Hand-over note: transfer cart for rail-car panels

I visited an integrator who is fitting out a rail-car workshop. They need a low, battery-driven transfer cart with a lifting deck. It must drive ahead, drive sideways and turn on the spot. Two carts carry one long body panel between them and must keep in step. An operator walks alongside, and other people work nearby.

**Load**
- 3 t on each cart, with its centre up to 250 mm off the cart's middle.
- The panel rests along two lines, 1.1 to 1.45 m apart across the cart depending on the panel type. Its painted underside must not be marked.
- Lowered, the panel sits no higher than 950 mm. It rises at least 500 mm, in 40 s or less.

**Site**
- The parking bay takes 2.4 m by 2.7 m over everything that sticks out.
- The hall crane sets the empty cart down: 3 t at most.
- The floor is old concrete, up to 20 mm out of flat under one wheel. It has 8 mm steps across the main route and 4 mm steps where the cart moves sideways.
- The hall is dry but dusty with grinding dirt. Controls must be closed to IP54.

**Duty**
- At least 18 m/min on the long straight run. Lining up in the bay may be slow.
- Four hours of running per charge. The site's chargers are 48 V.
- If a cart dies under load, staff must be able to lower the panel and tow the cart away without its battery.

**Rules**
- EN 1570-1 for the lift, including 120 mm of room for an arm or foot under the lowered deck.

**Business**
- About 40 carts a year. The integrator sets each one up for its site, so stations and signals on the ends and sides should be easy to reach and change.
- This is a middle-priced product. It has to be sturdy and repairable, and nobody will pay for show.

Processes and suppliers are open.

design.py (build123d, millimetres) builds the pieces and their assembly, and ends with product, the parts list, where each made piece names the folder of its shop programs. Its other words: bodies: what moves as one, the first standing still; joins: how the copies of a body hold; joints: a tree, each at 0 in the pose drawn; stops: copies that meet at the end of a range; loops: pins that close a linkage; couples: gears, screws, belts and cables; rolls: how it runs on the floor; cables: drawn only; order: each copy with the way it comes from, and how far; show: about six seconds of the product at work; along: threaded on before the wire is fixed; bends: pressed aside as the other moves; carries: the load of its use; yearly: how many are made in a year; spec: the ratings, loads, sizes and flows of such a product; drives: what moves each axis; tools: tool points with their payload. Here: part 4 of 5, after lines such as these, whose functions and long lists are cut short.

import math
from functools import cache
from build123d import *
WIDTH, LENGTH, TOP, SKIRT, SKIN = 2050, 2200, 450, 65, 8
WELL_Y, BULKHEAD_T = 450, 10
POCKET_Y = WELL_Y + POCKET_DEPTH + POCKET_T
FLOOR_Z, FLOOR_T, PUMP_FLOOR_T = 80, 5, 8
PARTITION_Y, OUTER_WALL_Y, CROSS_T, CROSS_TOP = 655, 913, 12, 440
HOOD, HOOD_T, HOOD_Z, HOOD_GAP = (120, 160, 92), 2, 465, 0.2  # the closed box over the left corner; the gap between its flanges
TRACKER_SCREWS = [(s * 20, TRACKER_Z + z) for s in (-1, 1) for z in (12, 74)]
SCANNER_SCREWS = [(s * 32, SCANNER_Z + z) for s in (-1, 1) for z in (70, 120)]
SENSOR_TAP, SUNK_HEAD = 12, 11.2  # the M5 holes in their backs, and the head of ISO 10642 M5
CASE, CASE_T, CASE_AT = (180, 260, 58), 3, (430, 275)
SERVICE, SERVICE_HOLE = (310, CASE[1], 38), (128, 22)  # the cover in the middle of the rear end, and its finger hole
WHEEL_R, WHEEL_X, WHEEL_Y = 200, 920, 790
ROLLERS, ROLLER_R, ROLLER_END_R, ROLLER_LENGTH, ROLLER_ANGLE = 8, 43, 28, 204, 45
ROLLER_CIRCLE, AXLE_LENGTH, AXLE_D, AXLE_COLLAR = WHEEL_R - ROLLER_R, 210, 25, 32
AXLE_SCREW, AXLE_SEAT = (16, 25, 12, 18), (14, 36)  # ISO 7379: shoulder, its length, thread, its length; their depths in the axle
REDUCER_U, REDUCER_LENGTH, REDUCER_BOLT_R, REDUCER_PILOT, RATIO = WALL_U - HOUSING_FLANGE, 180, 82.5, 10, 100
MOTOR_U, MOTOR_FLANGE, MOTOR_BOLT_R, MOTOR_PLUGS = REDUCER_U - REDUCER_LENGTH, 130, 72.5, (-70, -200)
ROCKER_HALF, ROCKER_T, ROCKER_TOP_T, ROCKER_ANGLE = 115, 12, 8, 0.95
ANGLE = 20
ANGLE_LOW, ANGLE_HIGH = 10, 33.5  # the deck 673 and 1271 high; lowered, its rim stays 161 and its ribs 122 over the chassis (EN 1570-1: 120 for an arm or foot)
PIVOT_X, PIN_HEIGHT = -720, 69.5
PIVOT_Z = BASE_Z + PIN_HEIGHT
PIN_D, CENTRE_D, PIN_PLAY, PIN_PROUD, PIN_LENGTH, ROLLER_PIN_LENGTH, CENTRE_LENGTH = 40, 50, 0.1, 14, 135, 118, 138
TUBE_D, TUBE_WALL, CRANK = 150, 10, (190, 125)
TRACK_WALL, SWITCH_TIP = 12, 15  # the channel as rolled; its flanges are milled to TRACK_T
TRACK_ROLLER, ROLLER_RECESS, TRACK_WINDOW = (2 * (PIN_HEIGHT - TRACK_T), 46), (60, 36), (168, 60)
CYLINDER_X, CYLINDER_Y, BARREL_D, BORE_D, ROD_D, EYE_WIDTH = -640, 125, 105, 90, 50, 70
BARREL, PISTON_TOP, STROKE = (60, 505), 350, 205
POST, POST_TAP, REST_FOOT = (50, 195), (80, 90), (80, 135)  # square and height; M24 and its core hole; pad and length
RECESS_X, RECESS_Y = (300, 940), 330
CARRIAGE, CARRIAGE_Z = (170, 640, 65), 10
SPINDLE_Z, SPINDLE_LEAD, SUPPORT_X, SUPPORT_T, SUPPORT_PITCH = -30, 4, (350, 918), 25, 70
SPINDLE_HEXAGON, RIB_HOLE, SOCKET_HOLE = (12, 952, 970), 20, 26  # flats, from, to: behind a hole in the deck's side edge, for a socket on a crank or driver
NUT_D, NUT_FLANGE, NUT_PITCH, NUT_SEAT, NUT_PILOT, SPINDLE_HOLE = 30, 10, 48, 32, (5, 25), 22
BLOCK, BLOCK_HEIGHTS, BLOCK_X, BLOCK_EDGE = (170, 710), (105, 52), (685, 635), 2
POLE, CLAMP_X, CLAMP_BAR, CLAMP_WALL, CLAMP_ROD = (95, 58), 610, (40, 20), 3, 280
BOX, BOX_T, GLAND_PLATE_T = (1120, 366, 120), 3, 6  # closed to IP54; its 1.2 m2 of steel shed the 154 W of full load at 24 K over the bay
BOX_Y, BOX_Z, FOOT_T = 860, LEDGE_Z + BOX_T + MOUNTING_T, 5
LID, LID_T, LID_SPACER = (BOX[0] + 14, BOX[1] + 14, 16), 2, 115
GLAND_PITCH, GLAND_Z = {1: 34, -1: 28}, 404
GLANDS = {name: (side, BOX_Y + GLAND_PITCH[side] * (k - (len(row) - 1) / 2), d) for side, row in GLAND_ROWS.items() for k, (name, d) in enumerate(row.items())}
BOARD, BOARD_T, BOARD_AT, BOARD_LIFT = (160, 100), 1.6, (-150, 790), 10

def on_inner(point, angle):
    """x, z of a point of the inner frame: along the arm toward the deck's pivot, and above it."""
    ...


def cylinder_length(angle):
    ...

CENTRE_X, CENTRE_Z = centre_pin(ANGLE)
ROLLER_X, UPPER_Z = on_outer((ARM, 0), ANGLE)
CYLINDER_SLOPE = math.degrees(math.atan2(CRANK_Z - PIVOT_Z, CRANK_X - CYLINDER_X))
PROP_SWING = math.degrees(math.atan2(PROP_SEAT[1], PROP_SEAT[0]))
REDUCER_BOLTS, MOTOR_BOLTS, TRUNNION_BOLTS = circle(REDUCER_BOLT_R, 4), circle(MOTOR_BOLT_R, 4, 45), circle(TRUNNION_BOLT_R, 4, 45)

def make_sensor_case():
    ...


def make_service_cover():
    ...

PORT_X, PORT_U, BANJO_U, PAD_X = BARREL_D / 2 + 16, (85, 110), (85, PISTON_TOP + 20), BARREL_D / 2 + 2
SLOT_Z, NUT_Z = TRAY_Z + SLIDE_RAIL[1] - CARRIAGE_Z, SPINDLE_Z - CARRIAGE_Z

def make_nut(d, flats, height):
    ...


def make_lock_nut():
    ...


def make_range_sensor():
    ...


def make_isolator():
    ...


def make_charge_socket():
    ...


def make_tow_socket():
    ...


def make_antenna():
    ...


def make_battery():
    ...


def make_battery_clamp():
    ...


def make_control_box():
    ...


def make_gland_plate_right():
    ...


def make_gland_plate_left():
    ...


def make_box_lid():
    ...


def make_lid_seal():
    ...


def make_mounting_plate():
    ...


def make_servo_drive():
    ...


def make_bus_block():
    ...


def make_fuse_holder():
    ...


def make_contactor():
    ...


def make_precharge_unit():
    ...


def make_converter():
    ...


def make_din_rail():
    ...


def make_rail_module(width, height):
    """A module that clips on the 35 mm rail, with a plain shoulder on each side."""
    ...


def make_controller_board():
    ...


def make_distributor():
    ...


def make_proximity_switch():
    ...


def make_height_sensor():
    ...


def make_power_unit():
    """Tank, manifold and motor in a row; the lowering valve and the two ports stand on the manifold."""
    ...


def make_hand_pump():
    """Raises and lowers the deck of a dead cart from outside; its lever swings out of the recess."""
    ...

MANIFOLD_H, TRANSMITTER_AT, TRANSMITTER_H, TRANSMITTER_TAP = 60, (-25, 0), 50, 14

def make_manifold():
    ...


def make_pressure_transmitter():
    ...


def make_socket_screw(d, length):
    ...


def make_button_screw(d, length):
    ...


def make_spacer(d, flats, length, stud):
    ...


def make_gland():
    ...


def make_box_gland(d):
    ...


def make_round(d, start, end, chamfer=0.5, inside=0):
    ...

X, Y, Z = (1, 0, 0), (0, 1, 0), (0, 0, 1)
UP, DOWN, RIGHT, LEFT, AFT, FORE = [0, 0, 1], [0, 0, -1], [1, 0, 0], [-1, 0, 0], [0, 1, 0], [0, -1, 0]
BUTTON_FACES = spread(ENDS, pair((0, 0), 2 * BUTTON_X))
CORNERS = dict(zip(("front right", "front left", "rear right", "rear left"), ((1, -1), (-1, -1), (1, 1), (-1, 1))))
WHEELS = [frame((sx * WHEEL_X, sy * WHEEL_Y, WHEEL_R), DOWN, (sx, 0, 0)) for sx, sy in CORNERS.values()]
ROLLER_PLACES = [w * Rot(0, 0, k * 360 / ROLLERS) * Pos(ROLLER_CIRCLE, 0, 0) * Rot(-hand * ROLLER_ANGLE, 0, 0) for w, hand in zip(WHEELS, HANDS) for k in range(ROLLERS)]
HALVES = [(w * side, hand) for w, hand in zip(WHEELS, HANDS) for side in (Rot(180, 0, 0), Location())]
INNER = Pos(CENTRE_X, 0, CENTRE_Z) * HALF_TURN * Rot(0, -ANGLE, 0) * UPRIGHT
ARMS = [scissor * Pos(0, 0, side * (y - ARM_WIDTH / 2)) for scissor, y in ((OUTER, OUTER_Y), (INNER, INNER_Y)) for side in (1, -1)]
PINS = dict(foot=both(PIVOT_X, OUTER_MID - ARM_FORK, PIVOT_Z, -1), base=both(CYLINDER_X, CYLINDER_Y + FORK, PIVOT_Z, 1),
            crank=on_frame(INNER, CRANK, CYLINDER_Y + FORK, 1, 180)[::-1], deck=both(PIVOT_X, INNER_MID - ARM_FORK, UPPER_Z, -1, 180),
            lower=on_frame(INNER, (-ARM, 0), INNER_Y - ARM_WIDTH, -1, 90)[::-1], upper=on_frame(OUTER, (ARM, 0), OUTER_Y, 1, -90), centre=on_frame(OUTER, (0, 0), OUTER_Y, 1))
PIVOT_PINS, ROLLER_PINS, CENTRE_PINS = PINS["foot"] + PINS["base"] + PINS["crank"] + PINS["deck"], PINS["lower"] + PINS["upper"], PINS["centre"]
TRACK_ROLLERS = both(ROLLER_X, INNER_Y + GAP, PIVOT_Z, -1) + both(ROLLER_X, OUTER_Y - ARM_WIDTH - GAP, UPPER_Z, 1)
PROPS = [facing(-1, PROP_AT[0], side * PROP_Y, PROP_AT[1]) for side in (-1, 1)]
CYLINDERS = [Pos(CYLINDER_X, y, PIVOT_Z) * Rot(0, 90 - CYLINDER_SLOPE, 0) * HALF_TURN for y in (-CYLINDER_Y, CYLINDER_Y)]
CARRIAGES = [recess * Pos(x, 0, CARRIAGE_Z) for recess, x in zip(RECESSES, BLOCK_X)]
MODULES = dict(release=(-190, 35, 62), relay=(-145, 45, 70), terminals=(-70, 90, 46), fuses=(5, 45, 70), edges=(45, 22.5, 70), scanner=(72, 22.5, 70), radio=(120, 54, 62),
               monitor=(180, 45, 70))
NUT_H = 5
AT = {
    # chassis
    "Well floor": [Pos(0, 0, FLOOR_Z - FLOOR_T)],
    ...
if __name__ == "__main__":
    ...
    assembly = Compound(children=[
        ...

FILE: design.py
        *[p * make_range_sensor() for p in AT["Range sensor"]],  # Range sensor
        *[p * make_sensor_case() for p in AT["Sensor case"]],  # Sensor case
        *[p * make_spacer(6, 10, CASE[2] - CASE_T, SKIN) for p in AT["Case spacer"]],  # Case spacer
        *[p * make_gland() for p in AT["Gland"]],  # Gland
        *[p * make_spacer(6, 10, SERVICE[2] - CASE_T, SKIN) for p in AT["Service spacer"]],  # Service spacer
        *[p * make_service_cover() for p in AT["Service cover"]],  # Service cover
        *[p * make_button_screw(6, 12) for p in AT["Case screw"]],  # Case screw
        *[p * make_antenna() for p in AT["Antenna"]],  # Antenna
        *[p * make_isolator() for p in AT["Isolator"]],  # Isolator
        *[p * make_charge_socket() for p in AT["Charge socket"]],  # Charge socket
        *[p * make_tow_socket() for p in AT["Tow socket"]],  # Tow socket
        *[p * make_button_screw(6, 12) for p in AT["Inlet screw"]],  # Inlet screw
        *[p * make_battery() for p in AT["Battery"]],  # Battery
        *[p * make_battery_clamp() for p in AT["Battery clamp"]],  # Battery clamp
        *[p * make_round(8, -CLAMP_ROD, 0) for p in AT["Clamp rod"]],  # Clamp rod
        *[p * make_lock_nut() for p in AT["Clamp nut"]],  # Clamp nut
        *[p * make_power_unit() for p in AT["Power unit"]],  # Power unit
        *[p * make_socket_screw(8, 16) for p in AT["Pump screw"]],  # Pump screw
        *[p * make_manifold() for p in AT["Manifold"]],  # Manifold
        *[p * make_pressure_transmitter() for p in AT["Pressure transmitter"]],  # Pressure transmitter
        *[p * make_hand_pump() for p in AT["Hand pump"]],  # Hand pump
        *[p * make_socket_screw(8, 25) for p in AT["Hand pump screw"]],  # Hand pump screw
        *[p * make_lock_nut() for p in AT["Hand pump nut"]],  # Hand pump nut
        *[p * make_height_sensor() for p in AT["Height sensor"]],  # Height sensor
        *[p * make_distributor() for p in AT["Distributor"]],  # Distributor
        *[p * make_socket_screw(5, 10) for p in AT["Foot screw"]],  # Foot screw
        *[p * make_proximity_switch() for p in AT["Proximity switch"]],  # Proximity switch
        *[p * make_nut(12, 18, 6) for p in AT["Switch nut"]],  # Switch nut
        *[p * make_control_box() for p in AT["Control box"]],  # Control box
        *[p * make_gland_plate_right() for p in AT["Gland plate right"]],  # Gland plate right
        *[p * make_gland_plate_left() for p in AT["Gland plate left"]],  # Gland plate left
        *[p * make_box_gland(16) for p in AT["Signal gland"]],  # Signal gland
        *[p * make_box_gland(20) for p in AT["Power gland"]],  # Power gland
        *[p * make_spacer(6, 10, LID_SPACER, FOOT_T) for p in AT["Lid spacer"]],  # Lid spacer
        *[p * make_box_lid() for p in AT["Box lid"]],  # Box lid
        *[p * make_lid_seal() for p in AT["Lid seal"]],  # Lid seal
        *[p * make_button_screw(6, 12) for p in AT["Lid screw"]],  # Lid screw
        *[p * make_mounting_plate() for p in AT["Mounting plate"]],  # Mounting plate
        *[p * make_socket_screw(6, 16) for p in AT["Box screw"]],  # Box screw
        *[p * make_servo_drive() for p in AT["Servo drive"]],  # Servo drive
        *[p * make_bus_block() for p in AT["Bus block"]],  # Bus block
        *[p * make_fuse_holder() for p in AT["Fuse holder"]],  # Fuse holder
        *[p * make_contactor() for p in AT["Contactor"]],  # Contactor
        *[p * make_fuse_holder() for p in AT["Charge fuse"]],  # Charge fuse
        *[p * make_precharge_unit() for p in AT["Precharge unit"]],  # Precharge unit
        *[p * make_converter() for p in AT["Converter"]],  # Converter
        *[p * make_din_rail() for p in AT["DIN rail"]],  # DIN rail
        *[p * make_socket_screw(5, 10) for p in AT["Unit screw"]],  # Unit screw
        *[p * make_socket_screw(5, 6) for p in AT["Rail screw"]],  # Rail screw
        *[p * make_rail_module(*MODULES["relay"][1:]) for p in AT["Safety relay"]],  # Safety relay
        *[p * make_rail_module(*MODULES["terminals"][1:]) for p in AT["Terminal block"]],  # Terminal block
        *[p * make_rail_module(*MODULES["radio"][1:]) for p in AT["Radio receiver"]],  # Radio receiver
        *[p * make_rail_module(*MODULES["edges"][1:]) for p in AT["Edge evaluator"]],  # Edge evaluator
        *[p * make_rail_module(*MODULES["scanner"][1:]) for p in AT["Scanner relay"]],  # Scanner relay
        *[p * make_rail_module(*MODULES["monitor"][1:]) for p in AT["Speed monitor"]],  # Speed monitor
        *[p * make_rail_module(*MODULES["fuses"][1:]) for p in AT["Branch fuses"]],  # Branch fuses
        *[p * make_rail_module(*MODULES["release"][1:]) for p in AT["Release relay"]],  # Release relay
        *[p * make_spacer(4, 7, BOARD_LIFT, FOOT_T) for p in AT["Board spacer"]],  # Board spacer
        *[p * make_controller_board() for p in AT["Controller board"]],  # Controller board
        *[p * make_button_screw(4, 8) for p in AT["Board screw"]],  # Board screw
    ])


# ================================================================ the product
def every(*names):
    return [f"{name}-{k + 1}" for name in names for k in range(len(AT[name]))]


def some(name, *numbers):
    return [f"{name}-{k}" for k in numbers]


def share(k, of, *names):
    """The k-th of so many equal shares (from 0) of the copies of these pieces."""
    return [c for name in names for c in every(name)[k * len(AT[name]) // of:(k + 1) * len(AT[name]) // of]]


def xyz(place, *point):
    return [round(v, 3) for v in (place * Pos(*(point or (0, 0, 0)))).position]


def way(place, sign=1, axis=Z):
    return [round(sign * v, 6) for v in (place * Pos(*axis)).position - place.position]


S355, S235, ALLOY = "structural steel S355", "mild steel S235", "alloy steel 42CrMo4"
YELLOW, BLUE, BLACK, GREY, CREAM = "#e9a514 paint", "#0f2550 paint", "#1b1b1c paint", "#655e55 paint", "#ddd5bf paint"
ZINC, BLACKENED, DARK, PLASTIC = "zinc steel", "blackened steel", "#4a4843 paint", "#1a1a1a plastic"


def made(material, finish, *names):
    return {name: {"folder": name.lower().replace(" ", "_"), "material": material, "finish": finish} for name in names}


def bought(what, finish, material, grams, **more):
    return {"bought": what, "finish": finish, "material": material, "grams": grams, **more}


def thread(male, d, pitch, start, end, points=((0, 0),)):
    return [{"male": male, "d": d, "pitch": pitch, "from": [*p, start], "to": [*p, end]} for p in points]


BARREL_THREAD = dict(threads=thread(True, 22, 1, -1, -20))
ROLLER_UNIT = "Mecanum roller 86 x 204, cast polyurethane 60 D on a steel core, sealed needle and thrust bearings, with axle 25, 25 kN"
REDUCER = "planetary reducer 100:1, size 130, hollow keyed output 40, 450 N m, 900 N m peak"
SERVO = "servo motor 48 V 1 kW 2000 rpm, 4.8 N m, 14 N m peak, 130 flange, IP65, with 24 V spring-applied brake and sin/cos safety encoder"
CYLINDER = f"hydraulic cylinder 90/50 x {STROKE}, 160 bar, black nitrided rod, bushed eyes 40, ports M14x1.5"
POWER_UNIT = "hydraulic power unit 48 V 2.2 kW, 5 l/min, with start contactor sealed to IP67 and its terminal boots, check valve, relief valve set to 115 bar and 24 V lowering valve"
SPHERICAL_UNIT = "spherical plain bearing GE 50 ES-2RS, 50 x 75 x 35"
TAPER, LEAD_SCREW = "taper roller bearing 30212, 60 x 110 x 23.75", "trapezoidal lead screw Tr20x4 with machined ends and bronze flange nut"

PIECES = {
    **made(S355, YELLOW, "Side plate right", "Side plate left", "End plate front", "End plate rear", "Bulkhead", "Cross wall", "Wheel wall front", "Wheel wall rear",
           "Base beam", "Side rail", "Eye boss", "Buffer bridge", "Rocker cheek", "Rocker end", "Rocker top", "Rocker boss", "Wheel box top", "Cover tab", "Prop", "Prop lug", "Bumper beam"),
    **made(S235, YELLOW, "Well floor", "Battery floor", "Battery frame", "Pump floor", "Rear floor", "Motor hatch", "Bulkhead pocket", "Box ledge", "Panel box", "Button plate", "Sensor case",
           "Service cover", "Hand pump box", "Button pocket", "Button pocket back"),
    **made(S355, BLUE, "Arm cheek", "Pivot boss", "Roller boss", "Centre boss outer", "Centre boss inner", "Outer tie", "Inner tie", "Torque tube", "Cylinder lug", "Pivot lug", "Base lug", "Track", "Rest post"),
    **made(S235, BLUE, "Arm flange", "Keeper"),
    **made(S355, GREY, "Deck plate"),
    **made(S355, BLACK, "Deck edge end", "Deck edge side", "Cross rib", "End rib", "Long rib", "Recess floor", "Slide rail", "Skid bar", "Wheel hub", "Wheel drum", "Bearing housing"),
    **made(S235, BLACK, "Cover", "Panel", "Scanner hood", "Battery clamp", "Hood plate", "Scanner plate"),
    **made(S355, DARK, "Rim", "Roller lug"),
    **made("steel DC01", DARK, "Wheel guard"),
    **made(ALLOY, "steel", "Wheel shaft", "Trunnion", "Track roller"),
    **made(ALLOY, BLUE, "Pivot pin", "Roller pin", "Centre pin"),
    **made("steel C45", BLACKENED, "Hub washer", "Shim ring"),
    **made(S235, ZINC, "Mounting plate"),
    **made("phosphor bronze", "phosphor bronze", "Pivot bush", "Centre bush"),
    **made(S235, "#c5c7c4 paint", "Control box", "Gland plate right", "Gland plate left", "Box lid"),
    **made("stainless steel 304", "stainless steel", "Rating plate"),
    **made("acetal (POM)", "#d8d3c4 plastic", "Carriage"),
    **made("ash", CREAM, "Lower block", "Upper block"),
    **made("FR4", "green", "Controller board"),
    **made(S355, YELLOW, "Rocker tube"),
    **{name: {"bought": size, "finish": ZINC} for name, size in {
        "Cover screw": "ISO7380 M8x12", "Trunnion screw": "ISO4017 M10x25", "Housing screw": "ISO4762 M10x30", "Reducer screw": "ISO4762 M10x30",
        "Motor screw": "ISO4762 M8x25", "Rim screw": "ISO4017 M10x30", "Hub screw": "ISO4017 M16x40",
        "Support screw": "ISO4762 M8x20", "Button plate screw": "ISO7380 M6x14", "Hatch screw": "ISO7380 M5x8",
        "Mount screw": "ISO7380 M8x12", "Rating plate screw": "ISO7380 M5x8", "Bumper screw": "ISO7380 M6x16", "Panel screw": "ISO7380 M6x12",
        "Screen screw": "ISO7380 M4x10", "Case screw": "ISO7380 M6x12", "Box screw": "ISO4762 M6x16",
        "Rail screw": "ISO4762 M5x6", "Inlet screw": "ISO7380 M6x12", "Pump screw": "ISO4762 M8x16", "Foot screw": "ISO4762 M5x10",
        "Unit screw": "ISO4762 M5x10", "Board screw": "ISO7380 M4x8", "Handle screw": "WOOD 4x35", "Clamp rod": "ROD M8x280",
        "Clamp nut": "ISO7040 M8", "Switch nut": "ISO4035 M12x1", "Nut screw": "TAPPING 6.3x32",
        "Rest nut": "ISO4035 M24", "Hand pump screw": "ISO4762 M8x25", "Hand pump nut": "ISO7040 M8", "Lid screw": "ISO7380 M6x12",
    }.items()},
    **{name: {"bought": size, "finish": BLACKENED} for name, size in {
        "Keeper screw": "ISO4017 M8x16", "Set screw": "ISO4026 M12x25", "Scanner screw": "ISO10642 M5x16", "Bracket screw": "ISO7380 M8x16", "Hood screw": "ISO7380 M6x12",
    }.items()},
    "Roller": bought(ROLLER_UNIT, "#26241f plastic", "TPU", 2600),
    "Roller axle": bought(ROLLER_UNIT, "steel", "steel", 750, threads=[t for end in (-1, 1) for t in thread(False, 12, 1.75, *(end * (AXLE_LENGTH / 2 - depth) for depth in AXLE_SEAT))]),
    "Axle screw": bought("shoulder screw ISO 7379 16 x 25, M12, 12.9", ZINC, "steel", 88, threads=thread(True, 12, 1.75, -AXLE_SCREW[1], -AXLE_SCREW[1] - AXLE_SCREW[3])),
    "Reducer case": bought(REDUCER, "#8b9096 paint", "steel", 10000, threads=thread(False, 8, 1.25, -REDUCER_LENGTH, 22 - REDUCER_LENGTH, MOTOR_BOLTS)),
    "Reducer output": bought(REDUCER, "steel", "steel", 5000),
    "Reducer input": bought(REDUCER, "steel", "steel", 1000),
    "Motor stator": bought(SERVO, BLACK, "aluminium", 7500),
    "Motor rotor": bought(SERVO, "steel", "steel", 2500),
    "Bearing cup": bought(TAPER, "steel", "bearing steel 100Cr6", 280),
    "Bearing cone": bought(TAPER, "steel", "bearing steel 100Cr6", 620),
    "Rocker bearing": bought(SPHERICAL_UNIT, "steel", "bearing steel 100Cr6", 270),
    "Rocker bearing ball": bought(SPHERICAL_UNIT, "steel", "bearing steel 100Cr6", 290),
    "Pivot shim": bought("shim rings DIN 988 40 x 50, pack of 2.5", "steel", "steel", 14),
    "Centre shim": bought("shim rings DIN 988 50 x 62, pack of 2.5", "steel", "steel", 21),
    "Rest foot": bought("levelling foot M24 x 135, swivel base 80, 40 kN", BLACKENED, "steel", 850, threads=thread(True, 24, 3, -32, -REST_FOOT[1])),
    "Prop pin": bought("grooved pin ISO 8740 16 x 45", ZINC, "steel", 70),  # drawn plain
    "Lip seal": bought("radial shaft seal DIN 3760 60 x 80 x 10 NBR", "black rubber", "rubber NBR", 40),
    "Hub key": bought("parallel key DIN 6885 A 14 x 9 x 70", "steel", "steel C45", 66),
    "Drive key": bought("parallel key DIN 6885 A 12 x 8 x 80", "steel", "steel C45", 58),
    "Buffer": bought("rubber buffer 40 x 40 with M8 stud", "black rubber", "rubber NR", 70, threads=thread(True, 8, 1.25, 0, -ROCKER_TOP_T)),
    "Grease nipple": bought("grease nipple DIN 71412 A M10x1", BLACKENED, "steel", 8, threads=thread(True, 10, 1, 0, -5.5)),
    **{name: bought(f"hexagon spacer M{d} x {length}, male and female", ZINC, "steel", grams, threads=thread(True, d, pitch, 0, -stud) + thread(False, d, pitch, length, length - 2 * d))
       for name, d, pitch, length, stud, grams in (("Case spacer", 6, 1, CASE[2] - CASE_T, SKIN, 36), ("Service spacer", 6, 1, SERVICE[2] - CASE_T, SKIN, 23),
                                                   ("Board spacer", 4, 0.7, BOARD_LIFT, FOOT_T, 3), ("Lid spacer", 6, 1, LID_SPACER, FOOT_T, 76),
                                                   ("Hood spacer", 6, 1, HOOD[2] - HOOD_T, FOOT_T, 60))},
    "Gland": {"bought": "GLAND M12"},
    **{name: bought(f"cable gland M{d}x1.5, nickel-plated brass, IP68, for cables of {cables}", "chrome", "brass", grams, threads=thread(True, d, 1.5, 0, -GLAND_PLATE_T))
       for name, d, cables, grams in (("Signal gland", 16, "5 to 9", 28), ("Power gland", 20, "10 to 14", 45))},
    "Lid seal": bought("self-adhesive sealing strip 12 x 6, closed-cell EPDM foam, cut to 3000", "black rubber", "foam", 32),
    "Grommet": bought("cable grommet for a 20 hole in 3 mm sheet, cable 9", "black rubber", "rubber EPDM", 4),
    "Wall trim": bought("clip-on edge trim for 12 mm plate, cut to 480", "black rubber", "rubber EPDM", 35),
    "Pocket trim": bought("clip-on edge trim for 10 mm plate, cut to 480", "black rubber", "rubber EPDM", 33),
    "Block pin": bought("grooved pin ISO 8745 20 x 100, half length", ZINC, "steel", 245),  # its grooves bite in the carriage; drawn plain
    "Block dowel": bought("fluted beech dowel 20 x 60", "beech", "beech", 13),
    "Roller washer": bought("hardened thrust washer 40 x 56 x 2.5", "steel", "spring steel", 24),
    "Circlip": bought("circlip DIN 471 40 x 1.75", BLACKENED, "spring steel", 6, flexible=True),
    "Cylinder barrel": bought(CYLINDER, BLUE, "steel", 20000, threads=[{"male": False, "d": 14, "pitch": 1.5, "from": [PAD_X, 0, u], "to": [PAD_X - 15, 0, u]} for u in BANJO_U]),
    "Cylinder pipe": bought("hose burst valve block 250 bar with 12 mm pipe and banjo end", ZINC, "steel", 900),
    "Banjo bolt": bought("banjo bolt M14x1.5 x 40 with sealing rings", ZINC, "steel", 50, threads=thread(True, 14, 1.5, -24, -40)),
    "Cylinder rod": bought(CYLINDER, BLACKENED, "steel", 10500),
    "Power unit": bought(POWER_UNIT, BLACK, "steel", 21500),
    "Manifold": bought("manifold block M14x1.5, two galleries of four ports and a gauge port, with pressure-compensated lowering brake 5 l/min", ZINC, "steel", 3200,
                       threads=thread(False, 14, 1.5, MANIFOLD_H - 10, MANIFOLD_H - 10 - TRANSMITTER_TAP, [TRANSMITTER_AT])),
    "Pressure transmitter": bought("pressure transmitter 0 to 160 bar, M14x1.5, 24 V, 0 to 10 V", "stainless steel", "stainless steel 304", 90, threads=thread(True, 14, 1.5, 0, 2 - TRANSMITTER_TAP)),
    "Hand pump": bought("hydraulic hand pump 8 cm3 with lever, check valve, relief valve set to 115 bar and spring-return release valve", "#b3201c paint", "steel", 2800),
    "Spindle": bought(LEAD_SCREW, "steel", "steel C45", 1350),
    "Spindle nut": bought(LEAD_SCREW, "phosphor bronze", "phosphor bronze", 250),
    "Spindle support": bought("pedestal plain bearing 15, centre height 60", BLACKENED, "cast iron", 550),
    "Handle": bought("bow handle 120 with screw plates, stainless", "stainless steel", "stainless steel 304", 120),
    "Eye bolt": bought("lifting eye bolt M24 grade 80, 3.2 t sideways", "#b3201c paint", "steel", 750, threads=thread(True, 24, 3, 0, -36)),
    "Stop button": bought("emergency stop button 22 mm, mushroom 40, two NC contacts 24 V 3 A, sealed back with M12 plug, IP65", "#c0221c plastic", "PA6", 70, **BARREL_THREAD),
    "Signal lamp": bought("LED signal lamp 22 mm, amber dome 45, 24 V 1 W, sealed back with M12 plug, IP65", "#d98a10 plastic", "PC", 50, **BARREL_THREAD),
    "Pilot lamp": bought("LED pilot lamp 22 mm, white dome 45, 24 V 1 W", "white plastic", "PC", 50, **BARREL_THREAD),
    "Selector": bought("selector switch 22 mm, 24 V 3 A", "chrome", "zinc", 70, **BARREL_THREAD),
    "Key switch": bought("key switch 22 mm, off, on and back off, spring return from back off, four NO contacts 24 V 3 A", "chrome", "zinc", 100, **BARREL_THREAD),
    "Lift switch": bought("selector switch 22 mm, raise and lower, spring return to the middle, two NO contacts each way 24 V 3 A", "chrome", "zinc", 90, **BARREL_THREAD),
    "Start button": bought("push button 22 mm, green, 24 V 3 A", "#1f8a63 plastic", "PA6", 50, **BARREL_THREAD),
    "Device nut": bought("panel nut M22x1", ZINC, "steel", 8, threads=thread(False, 22, 1, 0, NUT_H)),
    "Screen": bought("touch panel 7 inch, 24 V 8 W, RS-485, with input terminals", "#5d6063 plastic", "ABS", 600),
    "Contact edge": bought("safety contact edge 60 x 60, EPDM, 8k2, 24 V, with clip foot", "#3c3b39 rubber", "rubber EPDM", 3800),
    "Bumper rail": bought("aluminium mounting rail 40 x 7 for the 60 x 60 contact edge, from its maker, cut to 2050 and drilled", "aluminium", "aluminium 6063-T6", 1280),

    "Scanner": bought("safety laser scanner 270 degrees, 3 m field, 24 V 8 W", PLASTIC, "aluminium", 1200, threads=thread(False, 5, 0.8, 0, SENSOR_TAP, SCANNER_SCREWS)),
    "Tracking sensor": bought("2D laser range finder 70 degrees, 20 m, 24 V 4 W, RS-485", PLASTIC, "aluminium", 450, threads=thread(False, 5, 0.8, 0, SENSOR_TAP, TRACKER_SCREWS)),
    "Range sensor": bought("laser distance sensor 0.2 to 30 m, 24 V 3 W", PLASTIC, "aluminium", 400),
    "Isolator": bought("battery isolator switch 48 V 250 A, IP67, with terminal boots", "#c0221c plastic", "PA6-GF30", 250),
    "Charge socket": bought("charging socket 48 V 50 A, two poles and a pilot contact, with cap and terminal boots", PLASTIC, "PA6-GF30", 180),
    "Tow socket": bought("auxiliary inlet 24 V 10 A, two poles, keyed, with cap", PLASTIC, "PA6-GF30", 140),
    "Antenna": bought("dual-band dome antenna 433 MHz and 2.4 GHz, stud M12x1.5, IP67, with coaxial lead", PLASTIC, "ABS", 90, threads=thread(True, 12, 1.5, 0, -SKIN - 4)),
    "Battery": bought("sealed lead traction battery 6 V 200 Ah", "#2f6b3c plastic", "ABS", 35000),
    "Height sensor": bought("draw-wire sensor 1250 mm, 24 V, 0 to 10 V", "aluminium", "aluminium", 700),
    "Distributor": bought("passive sensor and actuator distributor, 9 ports M12 and trunk plug, 24 V 8 A, IP67", "#3a3d40 plastic", "PBT-GF30", 300),
    "Proximity switch": bought("inductive proximity switch M12x1, 4 mm, 24 V", "chrome", "brass", 30, threads=thread(True, 12, 1, -SWITCH_TIP, 30)),
    "Servo drive": bought("servo drive 48 V 30 A, 60 A peak, CANopen, two-channel safe torque off, encoder feed-through, brake output with a separate 24 V feed, led over a plug of its own", "#2b2e33 paint", "aluminium", 700),
    "Bus block": bought("two-pole distribution block 48 V 250 A with branch fuses", "#70757a plastic", "PA6-GF30 V0", 1100),
    "Fuse holder": bought("fuse holder with ANL fuse 80 V 200 A", PLASTIC, "PA6-GF30 V0", 200),
    "Charge fuse": bought("fuse holder with ANL fuse 80 V 50 A", PLASTIC, "PA6-GF30 V0", 200),
    "Contactor": bought("DC contactor 48 V 200 A with mirror contact, coil 24 V 8 W", PLASTIC, "PA6-GF30 V0", 650),
    "Precharge unit": bought("precharge module 48 V, 10 Ohm 50 W, fused 10 A, with 24 V relay and a ready contact that closes at 90 percent", "aluminium", "aluminium", 150),
    "Converter": bought("DC-DC converter 48 V to 24 V 240 W, isolated, with 10 A fuse in its input lead", "aluminium", "aluminium", 750),
    "DIN rail": bought("mounting rail EN 60715 TH35-7.5", ZINC, "steel", 90),
    "Safety relay": bought("two-channel safety relay 24 V 3 W, monitored reset, feedback loop, four contacts 6 A, rail clip", "#e8c400 plastic", "PA6 V0", 250),
    "Edge evaluator": bought("evaluation unit for two 8k2 contact edges, 24 V 3 W, two force-guided contacts, a signal output for each edge, rail clip", "#e8c400 plastic", "PA6 V0", 180),
    "Scanner relay": bought("safety relay for a scanner's two OSSD outputs, 24 V 2 W, two force-guided contacts, rail clip", "#e8c400 plastic", "PA6 V0", 160),
    "Speed monitor": bought("safety speed monitor PL d, 24 V 4 W, four sin/cos inputs, limited speeds and synchronism, two-channel inputs for hold-to-run and for a scanner, two force-guided contacts, rail clip",
                            "#e8c400 plastic", "PA6 V0", 300),
    "Branch fuses": bought("electronic fuse block 24 V, eight channels set from 1 to 4 A, rail clip", "#70757a plastic", "PA6 V0", 160),
    "Release relay": bought("relay module, coil 24 V 1 W, four changeover contacts 6 A and two NC contacts, with 4 A fuse, rail clip", "#70757a plastic", "PA6 V0", 170),
    "Terminal block": bought("terminal block, three tiers, 51 ways, 24 V 10 A, rail clip", "#9a9da0 plastic", "PA6 V0", 300),
    "Radio receiver": bought("radio remote receiver and cart-to-cart link 24 V 3 W, RS-485, two stop contacts, hold-to-run contacts 3 A for raise and lower and two for creep, antenna socket, rail clip", "#33507a plastic", "PC-ABS V0", 220),
}
PIECES["Rest post"]["threads"] = thread(False, 24, 3, POST[1], POST[1] - POST_TAP[0])

# ---------------------------------------------------------------- bodies and joints
DRIVE_CASE = ("Bearing housing", "Housing screw", "Lip seal", "Bearing cup", "Shim ring", "Reducer case", "Reducer screw", "Motor stator", "Motor screw")
WHEEL_PARTS = ("Wheel shaft", "Bearing cone", "Hub key", "Drive key", "Reducer output", "Wheel hub", "Wheel drum", "Rim", "Roller lug", "Wheel guard", "Rim screw",
               "Roller axle", "Axle screw", "Hub washer", "Hub screw")
BLOCK_PARTS = ("Carriage", "Spindle nut", "Nut screw", "Block pin", "Block dowel", "Lower block", "Upper block", "Handle", "Handle screw")
TRACK_NAMES = ("lower front roller", "lower rear roller", "upper front roller", "upper rear roller")
END_NAMES, SIDE_NAMES = ("front", "rear"), ("right", "left")


def pin_set(k):
    """A pin's lock, its nipple and the pin."""
    forks = len(PIVOT_PINS)
    lock = share(k, forks, "Keeper", "Keeper screw") if k < forks else some("Set screw", k + 1 - forks)
    return lock + some("Grease nipple", k + 1) + every("Pivot pin", "Roller pin", "Centre pin")[k:k + 1]


def pin_numbers(*names):
    return [2 * list(PINS).index(name) + k for name in names for k in (0, 1)]


def pin_sets(*names):
    return [c for k in pin_numbers(*names) for c in pin_set(k)]


BODIES = {
    "chassis": every("Well floor"),
    "rocker": every("Rocker cheek", "Rocker end", "Rocker top", "Rocker boss", "Rocker tube", "Rocker bearing", "Buffer") + share(0, 2, *DRIVE_CASE),
    "outer frame": share(0, 2, "Arm cheek", "Arm flange", "Pivot boss", "Roller boss") + every("Centre boss outer", "Outer tie") + share(0, 3, "Pivot bush")
    + pin_sets("upper", "centre") + share(1, 2, "Roller washer", "Circlip") + share(0, 2, "Centre shim"),
    "inner frame": share(1, 2, "Arm cheek", "Arm flange", "Pivot boss", "Roller boss") + every("Centre boss inner", "Inner tie", "Torque tube", "Cylinder lug")
    + share(1, 3, "Pivot bush") + pin_sets("lower", "crank") + every("Centre bush") + share(0, 2, "Roller washer", "Circlip"),
    "deck": every("Deck plate", "Deck edge end", "Deck edge side", "Cross rib", "End rib", "Long rib", "Recess floor", "Slide rail", "Skid bar", "Spindle support", "Support screw", "Pivot lug")
    + share(1, 2, "Track", "Pivot shim") + pin_sets("deck"),
}
LOW, HIGH = ANGLE_LOW - ANGLE, ANGLE_HIGH - ANGLE
LIFT = [round(cylinder_length(a) - cylinder_length(ANGLE), 2) for a in (ANGLE_LOW, ANGLE_HIGH)]


def joint(name, on, moves, at, axis, span=None, kind="hinge", **more):
    return {"name": name, "type": kind, "on": on, "moves": moves, "at": list(at), "axis": list(axis), **({"range": span} if span else {}), **more}


JOINTS = [
    joint("rocker", "chassis", "rocker", (0, -WHEEL_Y, WHEEL_R), AFT, [-ROCKER_ANGLE, ROCKER_ANGLE], holds_by="load"),  # it is moved and held by the floor under its two wheels
    joint("lower pivot", "chassis", "outer frame", (PIVOT_X, 0, PIVOT_Z), FORE, [LOW, HIGH]),
    joint("centre pivot", "outer frame", "inner frame", (CENTRE_X, 0, CENTRE_Z), AFT, [2 * LOW, 2 * HIGH]),
    joint("deck pivot", "inner frame", "deck", (PIVOT_X, 0, UPPER_Z), FORE, [LOW, HIGH]),
]
STOPS_LIST = [{"joint": "rocker", "at": sign * ROCKER_ANGLE, "between": some("Rocker end", k) + some("Wheel wall front", k)} for k, sign in ((1, -1), (2, 1))]
LOOPS, COUPLES, DRIVES = [], [], []

for k, (corner, place) in enumerate(zip(CORNERS, WHEELS)):
    wheel, rotor, carrier = f"{corner} wheel", f"{corner} rotor", "rocker" if k < 2 else "chassis"
    BODIES[wheel], BODIES[rotor] = share(k, 4, *WHEEL_PARTS), share(k, 4, "Motor rotor", "Reducer input")
    JOINTS += [joint(wheel, carrier, wheel, xyz(place), RIGHT), joint(rotor, carrier, rotor, xyz(place, 0, 0, MOTOR_U), RIGHT)]
    COUPLES.append({"follows": rotor, "drive": wheel, "ratio": RATIO, "between": share(k, 4, "Reducer input", "Reducer output"), "unit": True})
    # 4.8 N m x 100 x 0.85 at the wheel; the drive limits the peak to twice that; 1600 rpm of the motor give 20 m/min.
    # That speed is allowed only straight aft and straight forward, into a scanner's free field.
    # While the front field is broken the board holds 6 m/min forward, from which the cart stops in 14 of a contact edge's 38 mm.
    # The sides have neither edge nor scanner: sideways, slanting and turning, the cart only creeps at 2 m/min under hold to run, which the speed monitor enforces.
    # A roller carries 14 kN under a centred 3 t, and 24 kN in a sideways stop with the load up and 300 off centre, the most that is allowed. Steps: 5 mm sideways.
    DRIVES.append({"joint": wheel, "by": share(k, 4, "Motor stator", "Motor rotor"), "rated": 400, "peak": 800, "speed": 96, "brake": True})
    for j in range(ROLLERS):
        roller, n = f"{corner} roller {j + 1}", k * ROLLERS + j
        BODIES[roller] = some("Roller", n + 1)
        JOINTS.append(joint(roller, wheel, roller, xyz(ROLLER_PLACES[n]), way(ROLLER_PLACES[n])))

for k, (name, place) in enumerate(zip(TRACK_NAMES, TRACK_ROLLERS)):
    BODIES[name] = some("Track roller", k + 1) + some("Pivot bush", k + 9)
    JOINTS.append(joint(name, "inner frame" if k < 2 else "outer frame", name, xyz(place, 0, 0, -TRACK_ROLLER[1] / 2), AFT))
    LOOPS.append({"between": ["chassis" if k < 2 else "deck", name], "type": "slot", "at": JOINTS[-1]["at"], "axis": AFT, "along": RIGHT})

for k, (end, place) in enumerate(zip(END_NAMES, CYLINDERS)):
    barrel, piston, lift = f"{end} barrel", f"{end} rod", f"{end} lift"
    BODIES[barrel], BODIES[piston] = share(k, 2, "Cylinder barrel", "Cylinder pipe", "Banjo bolt"), share(k, 2, "Cylinder rod")
    swing = [round(math.degrees(math.atan2(z - PIVOT_Z, x - CYLINDER_X)) - CYLINDER_SLOPE, 2) for x, z in (on_inner(CRANK, a) for a in (ANGLE_LOW, ANGLE_HIGH))]
    JOINTS += [joint(f"{end} cylinder foot", "chassis", barrel, xyz(place), FORE, swing), joint(lift, barrel, piston, xyz(place, 0, 0, BARREL[1]), way(place), LIFT, "slide")]
    LOOPS.append({"between": [piston, "inner frame"], "at": xyz(place, 0, 0, cylinder_length(ANGLE)), "axis": AFT})
    STOPS_LIST += [{"joint": lift, "at": LIFT[0], "between": [("Arm cheek-8", "Arm cheek-1")[k], f"Rest foot-{2 * k + 1}"]},
                   {"joint": lift, "at": LIFT[1], "between": share(k, 2, "Cylinder rod", "Cylinder barrel")}]
    # 90 bore: 70 kN at the working 110 bar, 73 kN at the relief valve's 115; 3 t ask 60 kN of each at the lowest position.
    # Higher up they ask less, so the board stops the pump at 110 percent of the pressure that 3 t need at that height.
    # One pump feeds both cylinders, and what holds the load is its check valve, not a brake
    DRIVES.append({"joint": lift, "by": share(k, 2, "Cylinder barrel", "Cylinder rod"), "rated": 70000, "peak": 73000, "speed": 6.5, "brake": True})
    prop = f"{end} prop"
    BODIES[prop] = share(k, 2, "Prop")
    JOINTS.append(joint(prop, "chassis", prop, xyz(PROPS[k]), FORE, [0, round(PROP_SWING, 2)], after={"front lift": LIFT[1]}, holds_by="hand"))
    STOPS_LIST += [{"joint": prop, "at": at, "between": BODIES[prop] + some("Base beam", n)} for at, n in zip(JOINTS[-1]["range"], (3, 2))]

for k, (side, place, x) in enumerate(zip(SIDE_NAMES, CARRIAGES, BLOCK_X)):
    carriage, spindle, outward = f"{side} block", f"{side} spindle", way(place, axis=X)
    travel = [SUPPORT_X[0] + SUPPORT_T / 2 + NUT_FLANGE + CARRIAGE[0] / 2 - x, SUPPORT_X[1] - SUPPORT_T / 2 - CARRIAGE[0] / 2 - x]
    BODIES[carriage], BODIES[spindle] = share(k, 2, *BLOCK_PARTS), share(k, 2, "Spindle")
    JOINTS += [joint(carriage, "deck", carriage, xyz(place, 0, 0, NUT_Z), outward, travel, "slide", holds_by=share(k, 2, "Spindle nut", "Spindle")),
               joint(spindle, "deck", spindle, xyz(place, 0, 0, NUT_Z), outward)]
    COUPLES.append({"follows": spindle, "drive": carriage, "ratio": -360 / SPINDLE_LEAD, "between": share(k, 2, "Spindle", "Spindle nut"), "unit": True})
    STOPS_LIST += [{"joint": carriage, "at": at, "between": share(k, 2, piece) + some("Spindle support", 2 * k + n)} for at, piece, n in zip(travel, ("Spindle nut", "Carriage"), (1, 2))]


# ---------------------------------------------------------------- joins; all welds are MAG
# The screws of wheels, drives, trunnions, pins and hatches are set with threadlocker, which has no join of its own
def joined(how, these, those):
    """Each with its partner; the shorter list is shared out evenly over the longer."""
    count = max(len(these), len(those))
    return [[these[k * len(these) // count], those[k * len(those) // count], how] for k in range(count)]


def welded(these, those):
    return joined("weld", these, those)


def welded_to_each(these, those):
    return [[a, b, "weld"] for a in these for b in those]


WALLS, END_PLATES, SIDE_PLATES = every("Wheel wall front", "Wheel wall rear"), every("End plate front", "End plate rear"), every("Side plate right", "Side plate left")
ARM_BOSSES = [share(k, 4, "Pivot boss", "Roller boss") + every("Centre boss outer", "Centre boss inner")[k:k + 1] for k in range(4)]
RAIL_MODULES = every("Release relay", "Safety relay", "Terminal block", "Branch fuses", "Edge evaluator", "Scanner relay", "Radio receiver", "Speed monitor")
INSIDE_CHEEKS = some("Arm cheek", 1, 4), some("Arm cheek", 5, 8)
JOINS = [
    *welded_to_each(every("Bulkhead"), every("Well floor", "Base beam") + SIDE_PLATES), *welded(every("Base beam"), every("Well floor")),
    *welded(every("Bulkhead pocket"), every("Bulkhead")), *welded(every("Battery floor"), every("Bulkhead")), *welded(every("Battery floor"), some("Cross wall", 1, 2)),
    *welded(WALLS, every("Bulkhead")), *welded(WALLS, some("Cross wall", 1, 2)), *welded(WALLS[:2], some("Cross wall", 3)), *welded(WALLS, END_PLATES),
    *welded(every("Pump floor", "Rear floor"), some("Cross wall", 3, 2)), *welded(every("Pump floor", "Rear floor"), END_PLATES),
    *welded_to_each(SIDE_PLATES, END_PLATES + every("Well floor")), *welded(every("Side rail"), SIDE_PLATES),
    *welded(every("Wheel box top"), WALLS), *welded(every("Wheel box top"), SIDE_PLATES * 2), *welded(every("Wheel box top"), END_PLATES),
    *welded(every("Cover tab"), ["Bulkhead-1", END_PLATES[0], "Bulkhead-2", END_PLATES[1]]), *welded_to_each(every("Buffer bridge"), some("Cross wall", 1, 3)),
    *welded(every("Box ledge"), ["Cross wall-2", END_PLATES[1]]), *welded(every("Hand pump box", "Panel box"), SIDE_PLATES),
    *welded(every("Eye boss"), END_PLATES), *welded(every("Bumper beam"), END_PLATES), *welded(every("Eye boss"), WALLS), *welded(WALLS, every("Battery floor")), *welded(WALLS, every("Pump floor", "Rear floor")),
    *welded(every("Button pocket"), WALLS), *welded(every("Button pocket"), END_PLATES), *welded(every("Button pocket back"), every("Button pocket")), *welded(every("Button pocket back"), END_PLATES),
    *welded(every("Rest post"), some("Base beam", 1, 2)), *welded(every("Base lug"), some("Base beam", 1)), *welded_to_each(some("Track", 1, 2), some("Base beam", 2, 3)),
    *welded(every("Rest post"), every("Well floor")), *welded(every("Prop lug"), some("Base beam", 3)), *joined("press", every("Prop pin"), every("Prop lug")),
    # rocker
    *welded_to_each(every("Rocker cheek"), every("Rocker end", "Rocker top")), *welded(every("Rocker end"), every("Rocker top")), *welded(every("Rocker cheek"), every("Rocker boss")),
    *welded(every("Rocker cheek"), every("Rocker tube")), *joined("press", every("Rocker bearing"), every("Rocker boss")),
    # wheels and drives
    *welded(every("Wheel drum"), every("Wheel hub")), *welded(every("Wheel drum"), every("Rim")[::2]), *welded(every("Roller lug"), every("Rim")),
    *joined("press", every("Bearing cone"), every("Wheel shaft")), *joined("press", every("Wheel hub"), every("Wheel shaft")),
    *joined("press", every("Lip seal"), every("Bearing housing")),  # its rubber rim is 0.3 over size and its lip 1 under; both drawn as fitted
    # scissor
    *[j for k in range(4) for j in welded_to_each(share(k, 4, "Arm cheek"), share(k, 4, "Arm flange") + ARM_BOSSES[k])],
    *welded_to_each(every("Outer tie"), INSIDE_CHEEKS[0]), *welded_to_each(every("Inner tie", "Torque tube"), INSIDE_CHEEKS[1]), *welded(every("Cylinder lug"), every("Torque tube")),
    *joined("press", every("Pivot bush")[:8], every("Pivot boss")), *joined("press", every("Pivot bush")[8:], every("Track roller")), *joined("press", every("Centre bush"), every("Centre boss inner")),
    # deck
    *welded(["Deck plate-1"], ["Deck plate-2"]), *welded_to_each(every("Deck plate"), every("Deck edge end", "Cross rib", "End rib")), *welded(every("Deck plate"), every("Deck edge side")),
    *welded(every("Long rib"), every("Deck plate")), *welded_to_each(every("Long rib"), every("Cross rib")), *welded(every("Long rib"), every("Recess floor")),
    *welded_to_each(every("Recess floor"), every("Cross rib")), *welded(every("Slide rail"), every("Recess floor")), *welded(every("Skid bar"), every("Recess floor")),
    *welded(every("Pivot lug"), ["Recess floor-2"]), *welded(share(1, 2, "Track"), ["Recess floor-1"]),
    *joined("press", every("Block pin"), every("Carriage")), *joined("rests", every("Lower block"), every("Carriage")), *joined("rests", every("Upper block"), every("Lower block")),
    *joined("glue", every("Block dowel"), every("Upper block")),
    # fittings
    *joined("clamp", every("Contact edge"), every("Bumper rail")),
    *joined("clamp", every("Wall trim"), every("Cross wall")), *joined("clamp", every("Pocket trim"), every("Bulkhead")), *joined("snap", every("Grommet"), every("Panel box")),
    *joined("rests", every("Battery"), every("Battery floor")),  # each in its window of the frame, held down by the bar and its tie rods
    *joined("clamp", RAIL_MODULES, every("DIN rail")),
    *welded(every("Gland plate right", "Gland plate left"), every("Control box")), *joined("glue", every("Lid seal"), every("Box lid")),
]


# ---------------------------------------------------------------- order of assembly
def put(copies, origin=None, travel=60):
    return {"put": list(copies), **({"from": list(origin), "travel": travel} if origin else {})}


def led(copies, *moves):
    return {"put": list(copies), "path": [list(m) for m in moves]}


def place_of(copy):
    name, _, k = copy.rpartition("-")
    return AT[name][int(k) - 1]


def along_axis(copies, travel=60, sign=1):
    """Each comes along its own z; those that come the same way share a step."""
    steps = {}
    for c in copies:
        steps.setdefault(tuple(round(v, 4) + 0.0 for v in way(place_of(c), sign)), []).append(c)
    return [put(group, origin, travel) for origin, group in steps.items()]


def group(name, *steps):
    return {"group": name, "steps": list(steps)}


def one_by_one(copies, origin, travel):
    return [put([c], origin, travel) for c in copies]


def fork_pinning(k):
    keeper, *screws, nipple, pin = pin_set(k)
    place, steps = place_of(pin), []
    side = math.copysign(1, xyz(place)[1])
    for copies, axis, travel, foot, base in (([pin], Z, PIN_LENGTH - PIN_PROUD + 1, 85, 110), ([keeper], Y, 12, 80, 0), (screws + [nipple], Z, 20, 80, 30)):
        first = way(place, travel, axis)
        if k in pin_numbers("foot"):  # under the inner frame: down between its arms
            steps.append(led(copies, first, (0, -side * foot, 0), (0, 0, 700)))
        elif k in pin_numbers("base"):
            steps.append(led(copies, first, (0, 0, 250), (-80, -side * base, 0), (0, 0, 450)))
        elif k in pin_numbers("deck"):  # in under the deck's left edge
            steps.append(led(copies, first, (-400, 0, 0)))
        elif copies[0] in screws:  # those of a crank pin: down beside the arm, and along it
            steps.append(led(copies, first, way(INNER, 80, X), (0, 0, 400)))
        else:
            steps.append(put(copies, way(place, axis=axis), travel))
    return steps


def flush_pinning(k):
    screw, nipple, pin = pin_set(k)
    place, roller = place_of(pin), pin.startswith("Roller")
    steps = [put([pin], way(place), (ROLLER_PIN_LENGTH if roller else CENTRE_LENGTH) + 1), *along_axis([nipple], 30), *along_axis([screw], 80)]
    if roller:
        steps += [led([name + pin[-2:]], way(place, -48), (0, 0, 400) if k in pin_numbers("lower") else (400, 0, 0)) for name in ("Roller washer", "Circlip")]
    return steps


def pinning(*names):
    return [step for k in pin_numbers(*names) for step in (fork_pinning if k < len(PIVOT_PINS) else flush_pinning)(k)]


def arm_steps(k):
    """Built up from the cheek that lies toward -z of the arm."""
    first, second = share(k, 4, "Arm cheek")
    up = way(ARMS[k])
    return [put([first]), put(ARM_BOSSES[k], up, 80), *one_by_one(share(k, 4, "Arm flange"), up, 80), put([second], up, 40)]


def drive_steps(k):
    out, back = way(WHEELS[k]), way(WHEELS[k], -1)
    cups, cones = share(k, 4, "Bearing cup"), share(k, 4, "Bearing cone")
    return [
        group(f"shaft {k + 1}", put(share(k, 4, "Wheel shaft")), put(cones[:1], out, 130), put(cones[1:], back, 120), put(share(k, 4, "Drive key"), DOWN, 20)),
        group(f"drive {k + 1}", put(share(k, 4, "Bearing housing")), put(cups[:1], back, 150), put([f"@shaft {k + 1}"], back, 250), put(cups[1:], back, 120),
              put(share(k, 4, "Shim ring"), back, 100), put(share(k, 4, "Lip seal"), out, 100), put(share(k, 4, "Hub key"), DOWN, 20),
              put(share(k, 4, "Reducer case", "Reducer output", "Reducer input"), back, 100), put(share(k, 4, "Reducer screw"), back, 35),
              put(share(k, 4, "Motor stator", "Motor rotor"), back, 60), put(share(k, 4, "Motor screw"), back, 30)),
    ]


def wheel_steps(k):
    out = way(WHEELS[k])
    inner, outer = (group(f"rim {n + 1}", put(share(n, 8, "Rim")), put(share(n, 8, "Roller lug"), way(HALVES[n][0], -1), 20)) for n in (2 * k, 2 * k + 1))
    rollers = [step for n in range(k * ROLLERS, (k + 1) * ROLLERS) for step in
               (put(some("Roller", n + 1) + some("Roller axle", n + 1), way(ROLLER_PLACES[n], axis=X), 90), *along_axis(some("Axle screw", 2 * n + 1, 2 * n + 2), 30))]
    return [group(f"wheel {k + 1}", inner, put([f"@rim {2 * k + 1}"]), put(share(k, 4, "Wheel drum"), out, 60), put(share(k, 4, "Wheel hub"), out, 80), outer, put([f"@rim {2 * k + 2}"], out, 70),
                  *rollers, put(share(k, 4, "Wheel guard"), out, 20), put(share(k, 4, "Rim screw"), out, 35)),
            put([f"@wheel {k + 1}"], out, 220), put(share(k, 4, "Hub washer"), out, 30), put(share(k, 4, "Hub screw"), out, 50)]


def block_steps(k):
    outward, inward = way(CARRIAGES[k], axis=X), way(CARRIAGES[k], -1, X)
    supports = share(k, 2, "Spindle support")
    steps = [group(f"carriage {k + 1}", put(share(k, 2, "Carriage")), put(share(k, 2, "Block pin"), UP, 40), put(share(k, 2, "Spindle", "Spindle nut"), inward, 450),
                   put(share(k, 2, "Nut screw"), inward, 30), put(supports[:1], inward, 50), put(supports[1:], outward, 70)),
             led([f"@carriage {k + 1}"], way(CARRIAGES[k], RECESS_X[1] - 3 - SPINDLE_HEXAGON[2], X), (0, 0, 120)), put(share(k, 2, "Support screw"), UP, 100)]
    for n, name in ((2 * k, "Lower block"), (2 * k + 1, "Upper block")):
        steps += [group(f"block {n + 1}", put(share(k, 2, name)), *along_axis(share(n, 4, "Handle"), 20), *along_axis(share(n, 4, "Handle screw"), 45),
                        *[put(share(k, 2, "Block dowel"), DOWN, 40)] * (n % 2)), put([f"@block {n + 1}"], UP, 140)]
    return steps


ORDER = [
    # the chassis is welded from the well outward
    put(every("Well floor")), group("lug beam", put(["Base beam-1"]), put(every("Base lug"), UP, 100)), put(["@lug beam"] + some("Base beam", 2, 3), UP, 100),
    put(["Bulkhead-1"], FORE), put(["Bulkhead-2"], AFT), put(every("Prop lug", "Rest post") + some("Track", 1, 2), UP, 400),
    *[step for k, out in enumerate((FORE, AFT)) for step in (put(share(k, 2, "Bulkhead pocket") + share(k, 2, "Battery floor") + some("Cover tab", 2 * k + 1), out, 100), put(some("Cross wall", k + 1), out))],
    put(every("Buffer bridge"), FORE), put(["Cross wall-3"], FORE), put(every("Pump floor"), FORE), put(every("Rear floor") + ["Box ledge-1"], AFT),
    put(WALLS[0::2], RIGHT, 250), put(WALLS[1::2], LEFT, 250),
    group("front end", put(END_PLATES[:1]), put(["Cover tab-2"], AFT), put(["Bumper beam-1"], FORE)), put(["@front end"], FORE, 100),
    group("rear end", put(END_PLATES[1:]), put(["Cover tab-4", "Box ledge-2"], FORE), put(["Bumper beam-2"], AFT)), put(["@rear end"], AFT, 100),
    *[put(every(name)[k::2], out, 250) for name in ("Button pocket", "Button pocket back") for k, out in enumerate((RIGHT, LEFT))],
    put(every("Eye boss"), UP, 120), put(every("Wheel box top"), UP),
    group("right side", put(SIDE_PLATES[:1]), put(["Side rail-1"] + every("Hand pump box"), LEFT)), put(["@right side"], RIGHT, 100),
    group("left side", put(SIDE_PLATES[1:]), put(["Side rail-2"] + every("Panel box"), RIGHT)), put(["@left side"], LEFT, 120),
    put(every("Battery frame"), UP, 400), put(every("Foot screw")[12:], UP, 40),
    # drives, rocker and wheels
    *[step for k in range(4) for step in drive_steps(k)],
    group("rocker", put(every("Rocker tube")), group("cheek 1", put(["Rocker cheek-1"]), put(["Rocker boss-1"], AFT, 20)), put(["@cheek 1"], FORE),
          group("cheek 2", put(["Rocker cheek-2"]), put(["Rocker boss-2"], FORE, 20)), put(["@cheek 2"], AFT), put(every("Rocker top"), UP),
          put(["Rocker end-1"], RIGHT), put(["Rocker end-2"], LEFT), *[step for k in (0, 1) for step in along_axis(share(k, 2, "Rocker bearing", "Rocker bearing ball"), 40)], put(every("Buffer"), UP, 20),
          led(["@drive 1"], (-216, 0, 0), (0, 0, -260)), led(["@drive 2"], (216, 0, 0), (0, 0, -260)), *along_axis(share(0, 2, "Housing screw"), 35)),
    put(["@rocker"], DOWN, 320), *along_axis(share(1, 2, "Centre shim"), 30), *along_axis(every("Trunnion"), 60), *along_axis(every("Trunnion screw") + every("Grease nipple")[14:], 30),
    led(["@drive 3"], (-216, 0, 0), (0, 70, 0), (0, 0, 400)), led(["@drive 4"], (216, 0, 0), (0, 70, 0), (0, 0, 400)), *along_axis(share(1, 2, "Housing screw"), 35),
    led(["Gland-7"], (0, -12, 0), (0, 0, -260)), led(["Gland-10"], (0, 12, 0), (0, 0, -260)), *[step for k in range(4) for step in wheel_steps(k)],
    put(every("Motor hatch"), DOWN, 20), put(every("Hatch screw"), DOWN, 20), put(every("Grommet"), RIGHT, 20),
    {"put": every("Wall trim", "Pocket trim"), "in_place": "threaded"},  # open strips, led round each window and pushed onto its edge
    # what stands on the floor of the well
    put(every("Manifold", "Height sensor") + ["Distributor-3"], UP, 400), put(some("Foot screw", 1, 2, 7, 8, 11, 12), UP, 80),
    put(every("Pressure transmitter"), UP, 20), put(every("Prop"), UP, 60), put(["Prop pin-1"], AFT, 50), put(["Prop pin-2"], FORE, 50),
    *[step for k in range(4) for step in (group(f"rest {k + 1}", put(share(k, 4, "Rest foot")), put(share(k, 4, "Rest nut"), DOWN, 90)), put([f"@rest {k + 1}"], UP, 80))],
    put(every("Hand pump"), RIGHT, 100), put(every("Hand pump screw"), RIGHT, 90), put(every("Hand pump nut"), LEFT, 20),
    led(every("Proximity switch"), (0, 18, 0), (0, 0, 250)), led(every("Switch nut"), (0, 40, 0), (0, 0, 250)),
    # scissor
    *[group(f"arm {k + 1}", *arm_steps(k)) for k in range(4)],
    group("inner frame", put(every("Torque tube")), put(every("Cylinder lug"), way(AT["Cylinder lug"][0], axis=X), 100),
          put(["@arm 3"], AFT), put(every("Inner tie"), FORE), put(["@arm 4"], FORE), *along_axis(share(1, 3, "Pivot bush") + every("Centre bush"), 70)),
    group("scissor", put(["@arm 1"]), put(every("Outer tie"), AFT), put(["@arm 2"], AFT), *along_axis(share(0, 3, "Pivot bush"), 70),
          put(["@inner frame"], way(INNER, axis=X), 1800), put(share(0, 2, "Centre shim"), UP, 150), *pinning("centre")),
    *[group(name, put(some("Track roller", k + 1)), *along_axis(some("Pivot bush", k + 9), 40)) for k, name in enumerate(TRACK_NAMES)],
    *[led([f"@{name}"], way(place, 60), (0, 0, 350)) for name, place in zip(TRACK_NAMES[:2], TRACK_ROLLERS)],
    put(["@scissor"], UP, 400), put(share(0, 2, "Pivot shim"), UP, 150), *pinning("foot", "lower"),
    *[step for k, place in enumerate(CYLINDERS) for step in (
        group(f"cylinder {k + 1}", put(share(k, 2, "Cylinder barrel", "Cylinder rod")), put(share(k, 2, "Cylinder pipe"), way(place, axis=X), 20), *along_axis(share(k, 2, "Banjo bolt"), 45)),
        led([f"@cylinder {k + 1}"], way(place, 110, X), way(place, 900)))],
    *pinning("base", "crank"),
    # the deck is welded upside down
    group("deck", put(["Deck plate-1"]), put(["Deck plate-2"], LEFT), put(every("Cross rib", "End rib"), DOWN, 100), put(every("Long rib"), DOWN, 100),
          put(["Deck edge side-1"], RIGHT), put(["Deck edge side-2"], LEFT), put(["Deck edge end-1"], FORE), put(["Deck edge end-2"], AFT),
          put(every("Recess floor"), DOWN), put(every("Slide rail", "Skid bar"), UP, 100), put(every("Pivot lug") + share(1, 2, "Track"), DOWN),
          *[put([f"@{name}"], RIGHT, 240) for name in TRACK_NAMES[2:]]),
    # fittings of the ends and the side
    *along_axis(every("Eye bolt")), put(["Bumper rail-1"] + every("Rating plate"), FORE), put(["Bumper rail-2"], AFT),
    *along_axis(every("Bumper screw", "Rating plate screw"), 20), put(every("Contact edge"), RIGHT, 2060),
    *[step for k in range(4) for step in (
        group(f"buttons {k + 1}", put(share(k, 4, "Button plate")), *along_axis(some("Stop button", k + 1) + some("Signal lamp", k + 1)), *along_axis(some("Device nut", k + 1, k + 5), 50, -1)),
        put([f"@buttons {k + 1}"], way(BUTTON_FACES[k])))],
    *along_axis(every("Button plate screw"), 20),
    group("panel", put(every("Panel")), put(every("Screen", "Pilot lamp", "Selector", "Key switch", "Lift switch", "Start button") + ["Stop button-5"], LEFT), put(every("Screen screw"), LEFT, 20), put(every("Device nut")[8:], RIGHT, 50)),
    put(["@panel"], LEFT, 70), put(every("Panel screw"), LEFT, 20),
    *along_axis(every("Gland")[2:6] + ["Gland-9"], 20), *[led([c], way(place_of(c), 12), (0, 0, 60), way(place_of(c), 20), (0, 0, 300)) for c in every("Gland")[:2]],
    group("tracker", put(every("Hood plate")), put(every("Tracking sensor"), AFT, 20), put(share(0, 3, "Scanner screw"), FORE, 20)),
    group("scanner 1", put(["Scanner plate-1"]), put(["Scanner-1"], AFT, 20), put(share(1, 3, "Scanner screw"), FORE, 20)),
    group("scanner 2", put(["Scanner plate-2"]), put(["Scanner-2"], FORE, 20), put(share(2, 3, "Scanner screw"), AFT, 20)),
    put(["@tracker", "@scanner 1"] + every("Range sensor", "Isolator", "Charge socket", "Tow socket"), AFT, 70), put(["@scanner 2"], FORE, 70),
    *along_axis(every("Mount screw", "Inlet screw") + some("Foot screw", 9, 10), 70), *along_axis(every("Bracket screw"), 130),
    put(every("Case spacer", "Service spacer", "Hood spacer", "Antenna"), AFT, 20), put(every("Sensor case", "Service cover", "Scanner hood"), AFT, 100), put(every("Case screw", "Hood screw"), AFT, 20),
    # power unit, controls, batteries and covers
    put(every("Power unit"), UP, 400), put(["Distributor-1"], UP, 400), led(["Distributor-2"], (100, 0, 0), (0, -15, 0), (0, 0, 400)),
    put(every("Pump screw") + some("Foot screw", 3, 4, 5, 6), UP, 40),
    group("rail", put(every("DIN rail")), *one_by_one(RAIL_MODULES, RIGHT, 460)),
    group("controls", put(every("Mounting plate")), put(every("Board spacer"), UP, 20), put(every("Servo drive", "Bus block", "Fuse holder", "Charge fuse", "Contactor", "Precharge unit", "Converter", "Controller board") + ["@rail"], UP, 120),
          put(every("Unit screw", "Rail screw", "Board screw"), UP, 120)),
    group("control box", put(every("Control box")), put(every("Gland plate right", "Gland plate left"), UP, 130), *along_axis(every("Signal gland", "Power gland") + every("Gland")[7:8], 20)),
    put(["@control box"], UP, 150), put(["@controls"], UP, 150), put(every("Box screw"), UP, 140), put(every("Lid spacer"), UP, 130),
    group("lid", put(every("Box lid")), put(every("Lid seal"), DOWN, 30)), put(["@lid"], UP, 40), put(every("Lid screw"), UP, 30),
    put(every("Battery"), UP, 400), put(every("Battery clamp"), UP, 130),
    *[step for k in range(4) for step in (group(f"tie rod {k + 1}", put(some("Clamp rod", k + 1)), put(some("Clamp nut", k + 1), DOWN, 20)), put([f"@tie rod {k + 1}"], DOWN, 300))],
    put(share(1, 2, "Clamp nut"), UP, 120),
    put(["Cover-1"], UP, 20), led(["Cover-2"], (0, 0, 5), (0, -10, 0), (0, 0, 100)), put(every("Cover screw"), UP, 20),
    put(["@deck"], UP, 200), put(share(1, 2, "Pivot shim"), DOWN, 130), *pinning("deck", "upper"), *block_steps(0), *block_steps(1),
]


# ---------------------------------------------------------------- cables and hoses
def run(d, finish, *corners):
    """A cable along straight lines with rounded corners. A corner is (x, y, z) on the chassis, or (x, y, z, body)."""
    bodies, points = [c[3] if len(c) > 3 else "chassis" for c in corners], [Vector(*c[:3]) for c in corners]
    ways = [(b - a).normalized() for a, b in zip(points, points[1:])]
    through = [(bodies[0], points[0], ways[0])]
    for body, p, a, b in zip(bodies[1:], points[1:], ways, ways[1:]):
        back = 3.15 * d * math.tan(math.radians(a.get_angle(b)) / 2)
        through += [(body, p - a * back, a), (body, p + b * back, b)]
    through.append((bodies[-1], points[-1], ways[-1]))
    kept = [t for t, before in zip(through, [None] + through) if not before or (t[1] - before[1]).dot(t[2]) > 0.5]
    return {"d": d, "finish": finish, "through": [[body, [round(v, 1) for v in p], [round(v, 3) for v in w]] for body, p, w in kept]}


def rise(point, level):
    """From a terminal straight up to a level."""
    return [point, (*point[:2], level)]


def fall(point, level):
    return rise(point, level)[::-1]


def arch(a, b, level, *between):
    return [*rise(a, level), *[(*p, level) for p in between], *fall(b, level)]


TURN_Y, DROP_Y = WELL_Y - 20, (PARTITION_Y - 30, POCKET_Y + 12)
# each lane: its x, its height through the cross wall and through the bulkhead, and the x at which it goes down in the well
LANES = dict(link=(-688, 350, 205, -828), right_encoder=(-703, 372, 218, -842), left_encoder=(-715, 384, 229, -854), front=(-728, 396, 241, -868), screen=(-742, 402, 254, -882),
             stop=(-756, 408, 267, -896), well=(-650, 356, 213, -520), pressure=(-668, 354, 195, -495), tank=(-645, 374, 215, -445),
             pump=(665, 356, 205, 952), minus=(700, 378, 228, 968), right_motor=(722, 394, 246, 982), left_motor=(744, 409, 264, 996))


def lane_at(name, y):
    return LANES[name][0], y, LANES[name][1]


def descent(name, end, bottom, start=DROP_Y[0]):
    """Down beside the batteries, through the bulkhead under its pocket, and down to this height in the well."""
    x, _, low, trough = LANES[name]
    return [lane_at(name, end * start), (x, end * DROP_Y[1], low), (x, end * TURN_Y, low), (trough, end * TURN_Y, low), (trough, end * TURN_Y, bottom)]


def on_floor(d):
    return FLOOR_Z + d / 2 + 1


def trunk(name, d, rear=DROP_Y[0], front=DROP_Y[0]):
    """From the rear bay along the floor of the well to the front bay."""
    return descent(name, 1, on_floor(d), rear) + descent(name, -1, on_floor(d), front)[::-1]


def into_panel(name, terminal):
    """Along the floor of the well, up, and straight through a grommet."""
    return [(LANES[name][3], terminal[1], on_floor(9)), (LANES[name][3], *terminal[1:]), terminal]


HIGH_LEVEL = 428  # close under the lid, over all that crosses the box


def at_gland(name, x, z=GLAND_Z):
    """In line with a gland, so far from the middle of the box."""
    return GLANDS[name][0] * x, GLANDS[name][1], z


def out_of_box(post, name, level=GLAND_Z, *between):
    """From a terminal up to a level, along it, and down into its gland."""
    end = BOX[0] / 2
    return [*rise(post, level), *[(*p, level) for p in between], *[at_gland(name, end - 80, level)] * (level == HIGH_LEVEL), at_gland(name, end - 20)]


def to_lane(name):
    """From a gland to its lane through the cross wall."""
    return [at_gland(name, BOX[0] / 2 + 42), lane_at(name, GLANDS[name][1])]


def drop(name, x, z):
    """From a gland down beside the box."""
    return [at_gland(name, x), at_gland(name, x, z)]
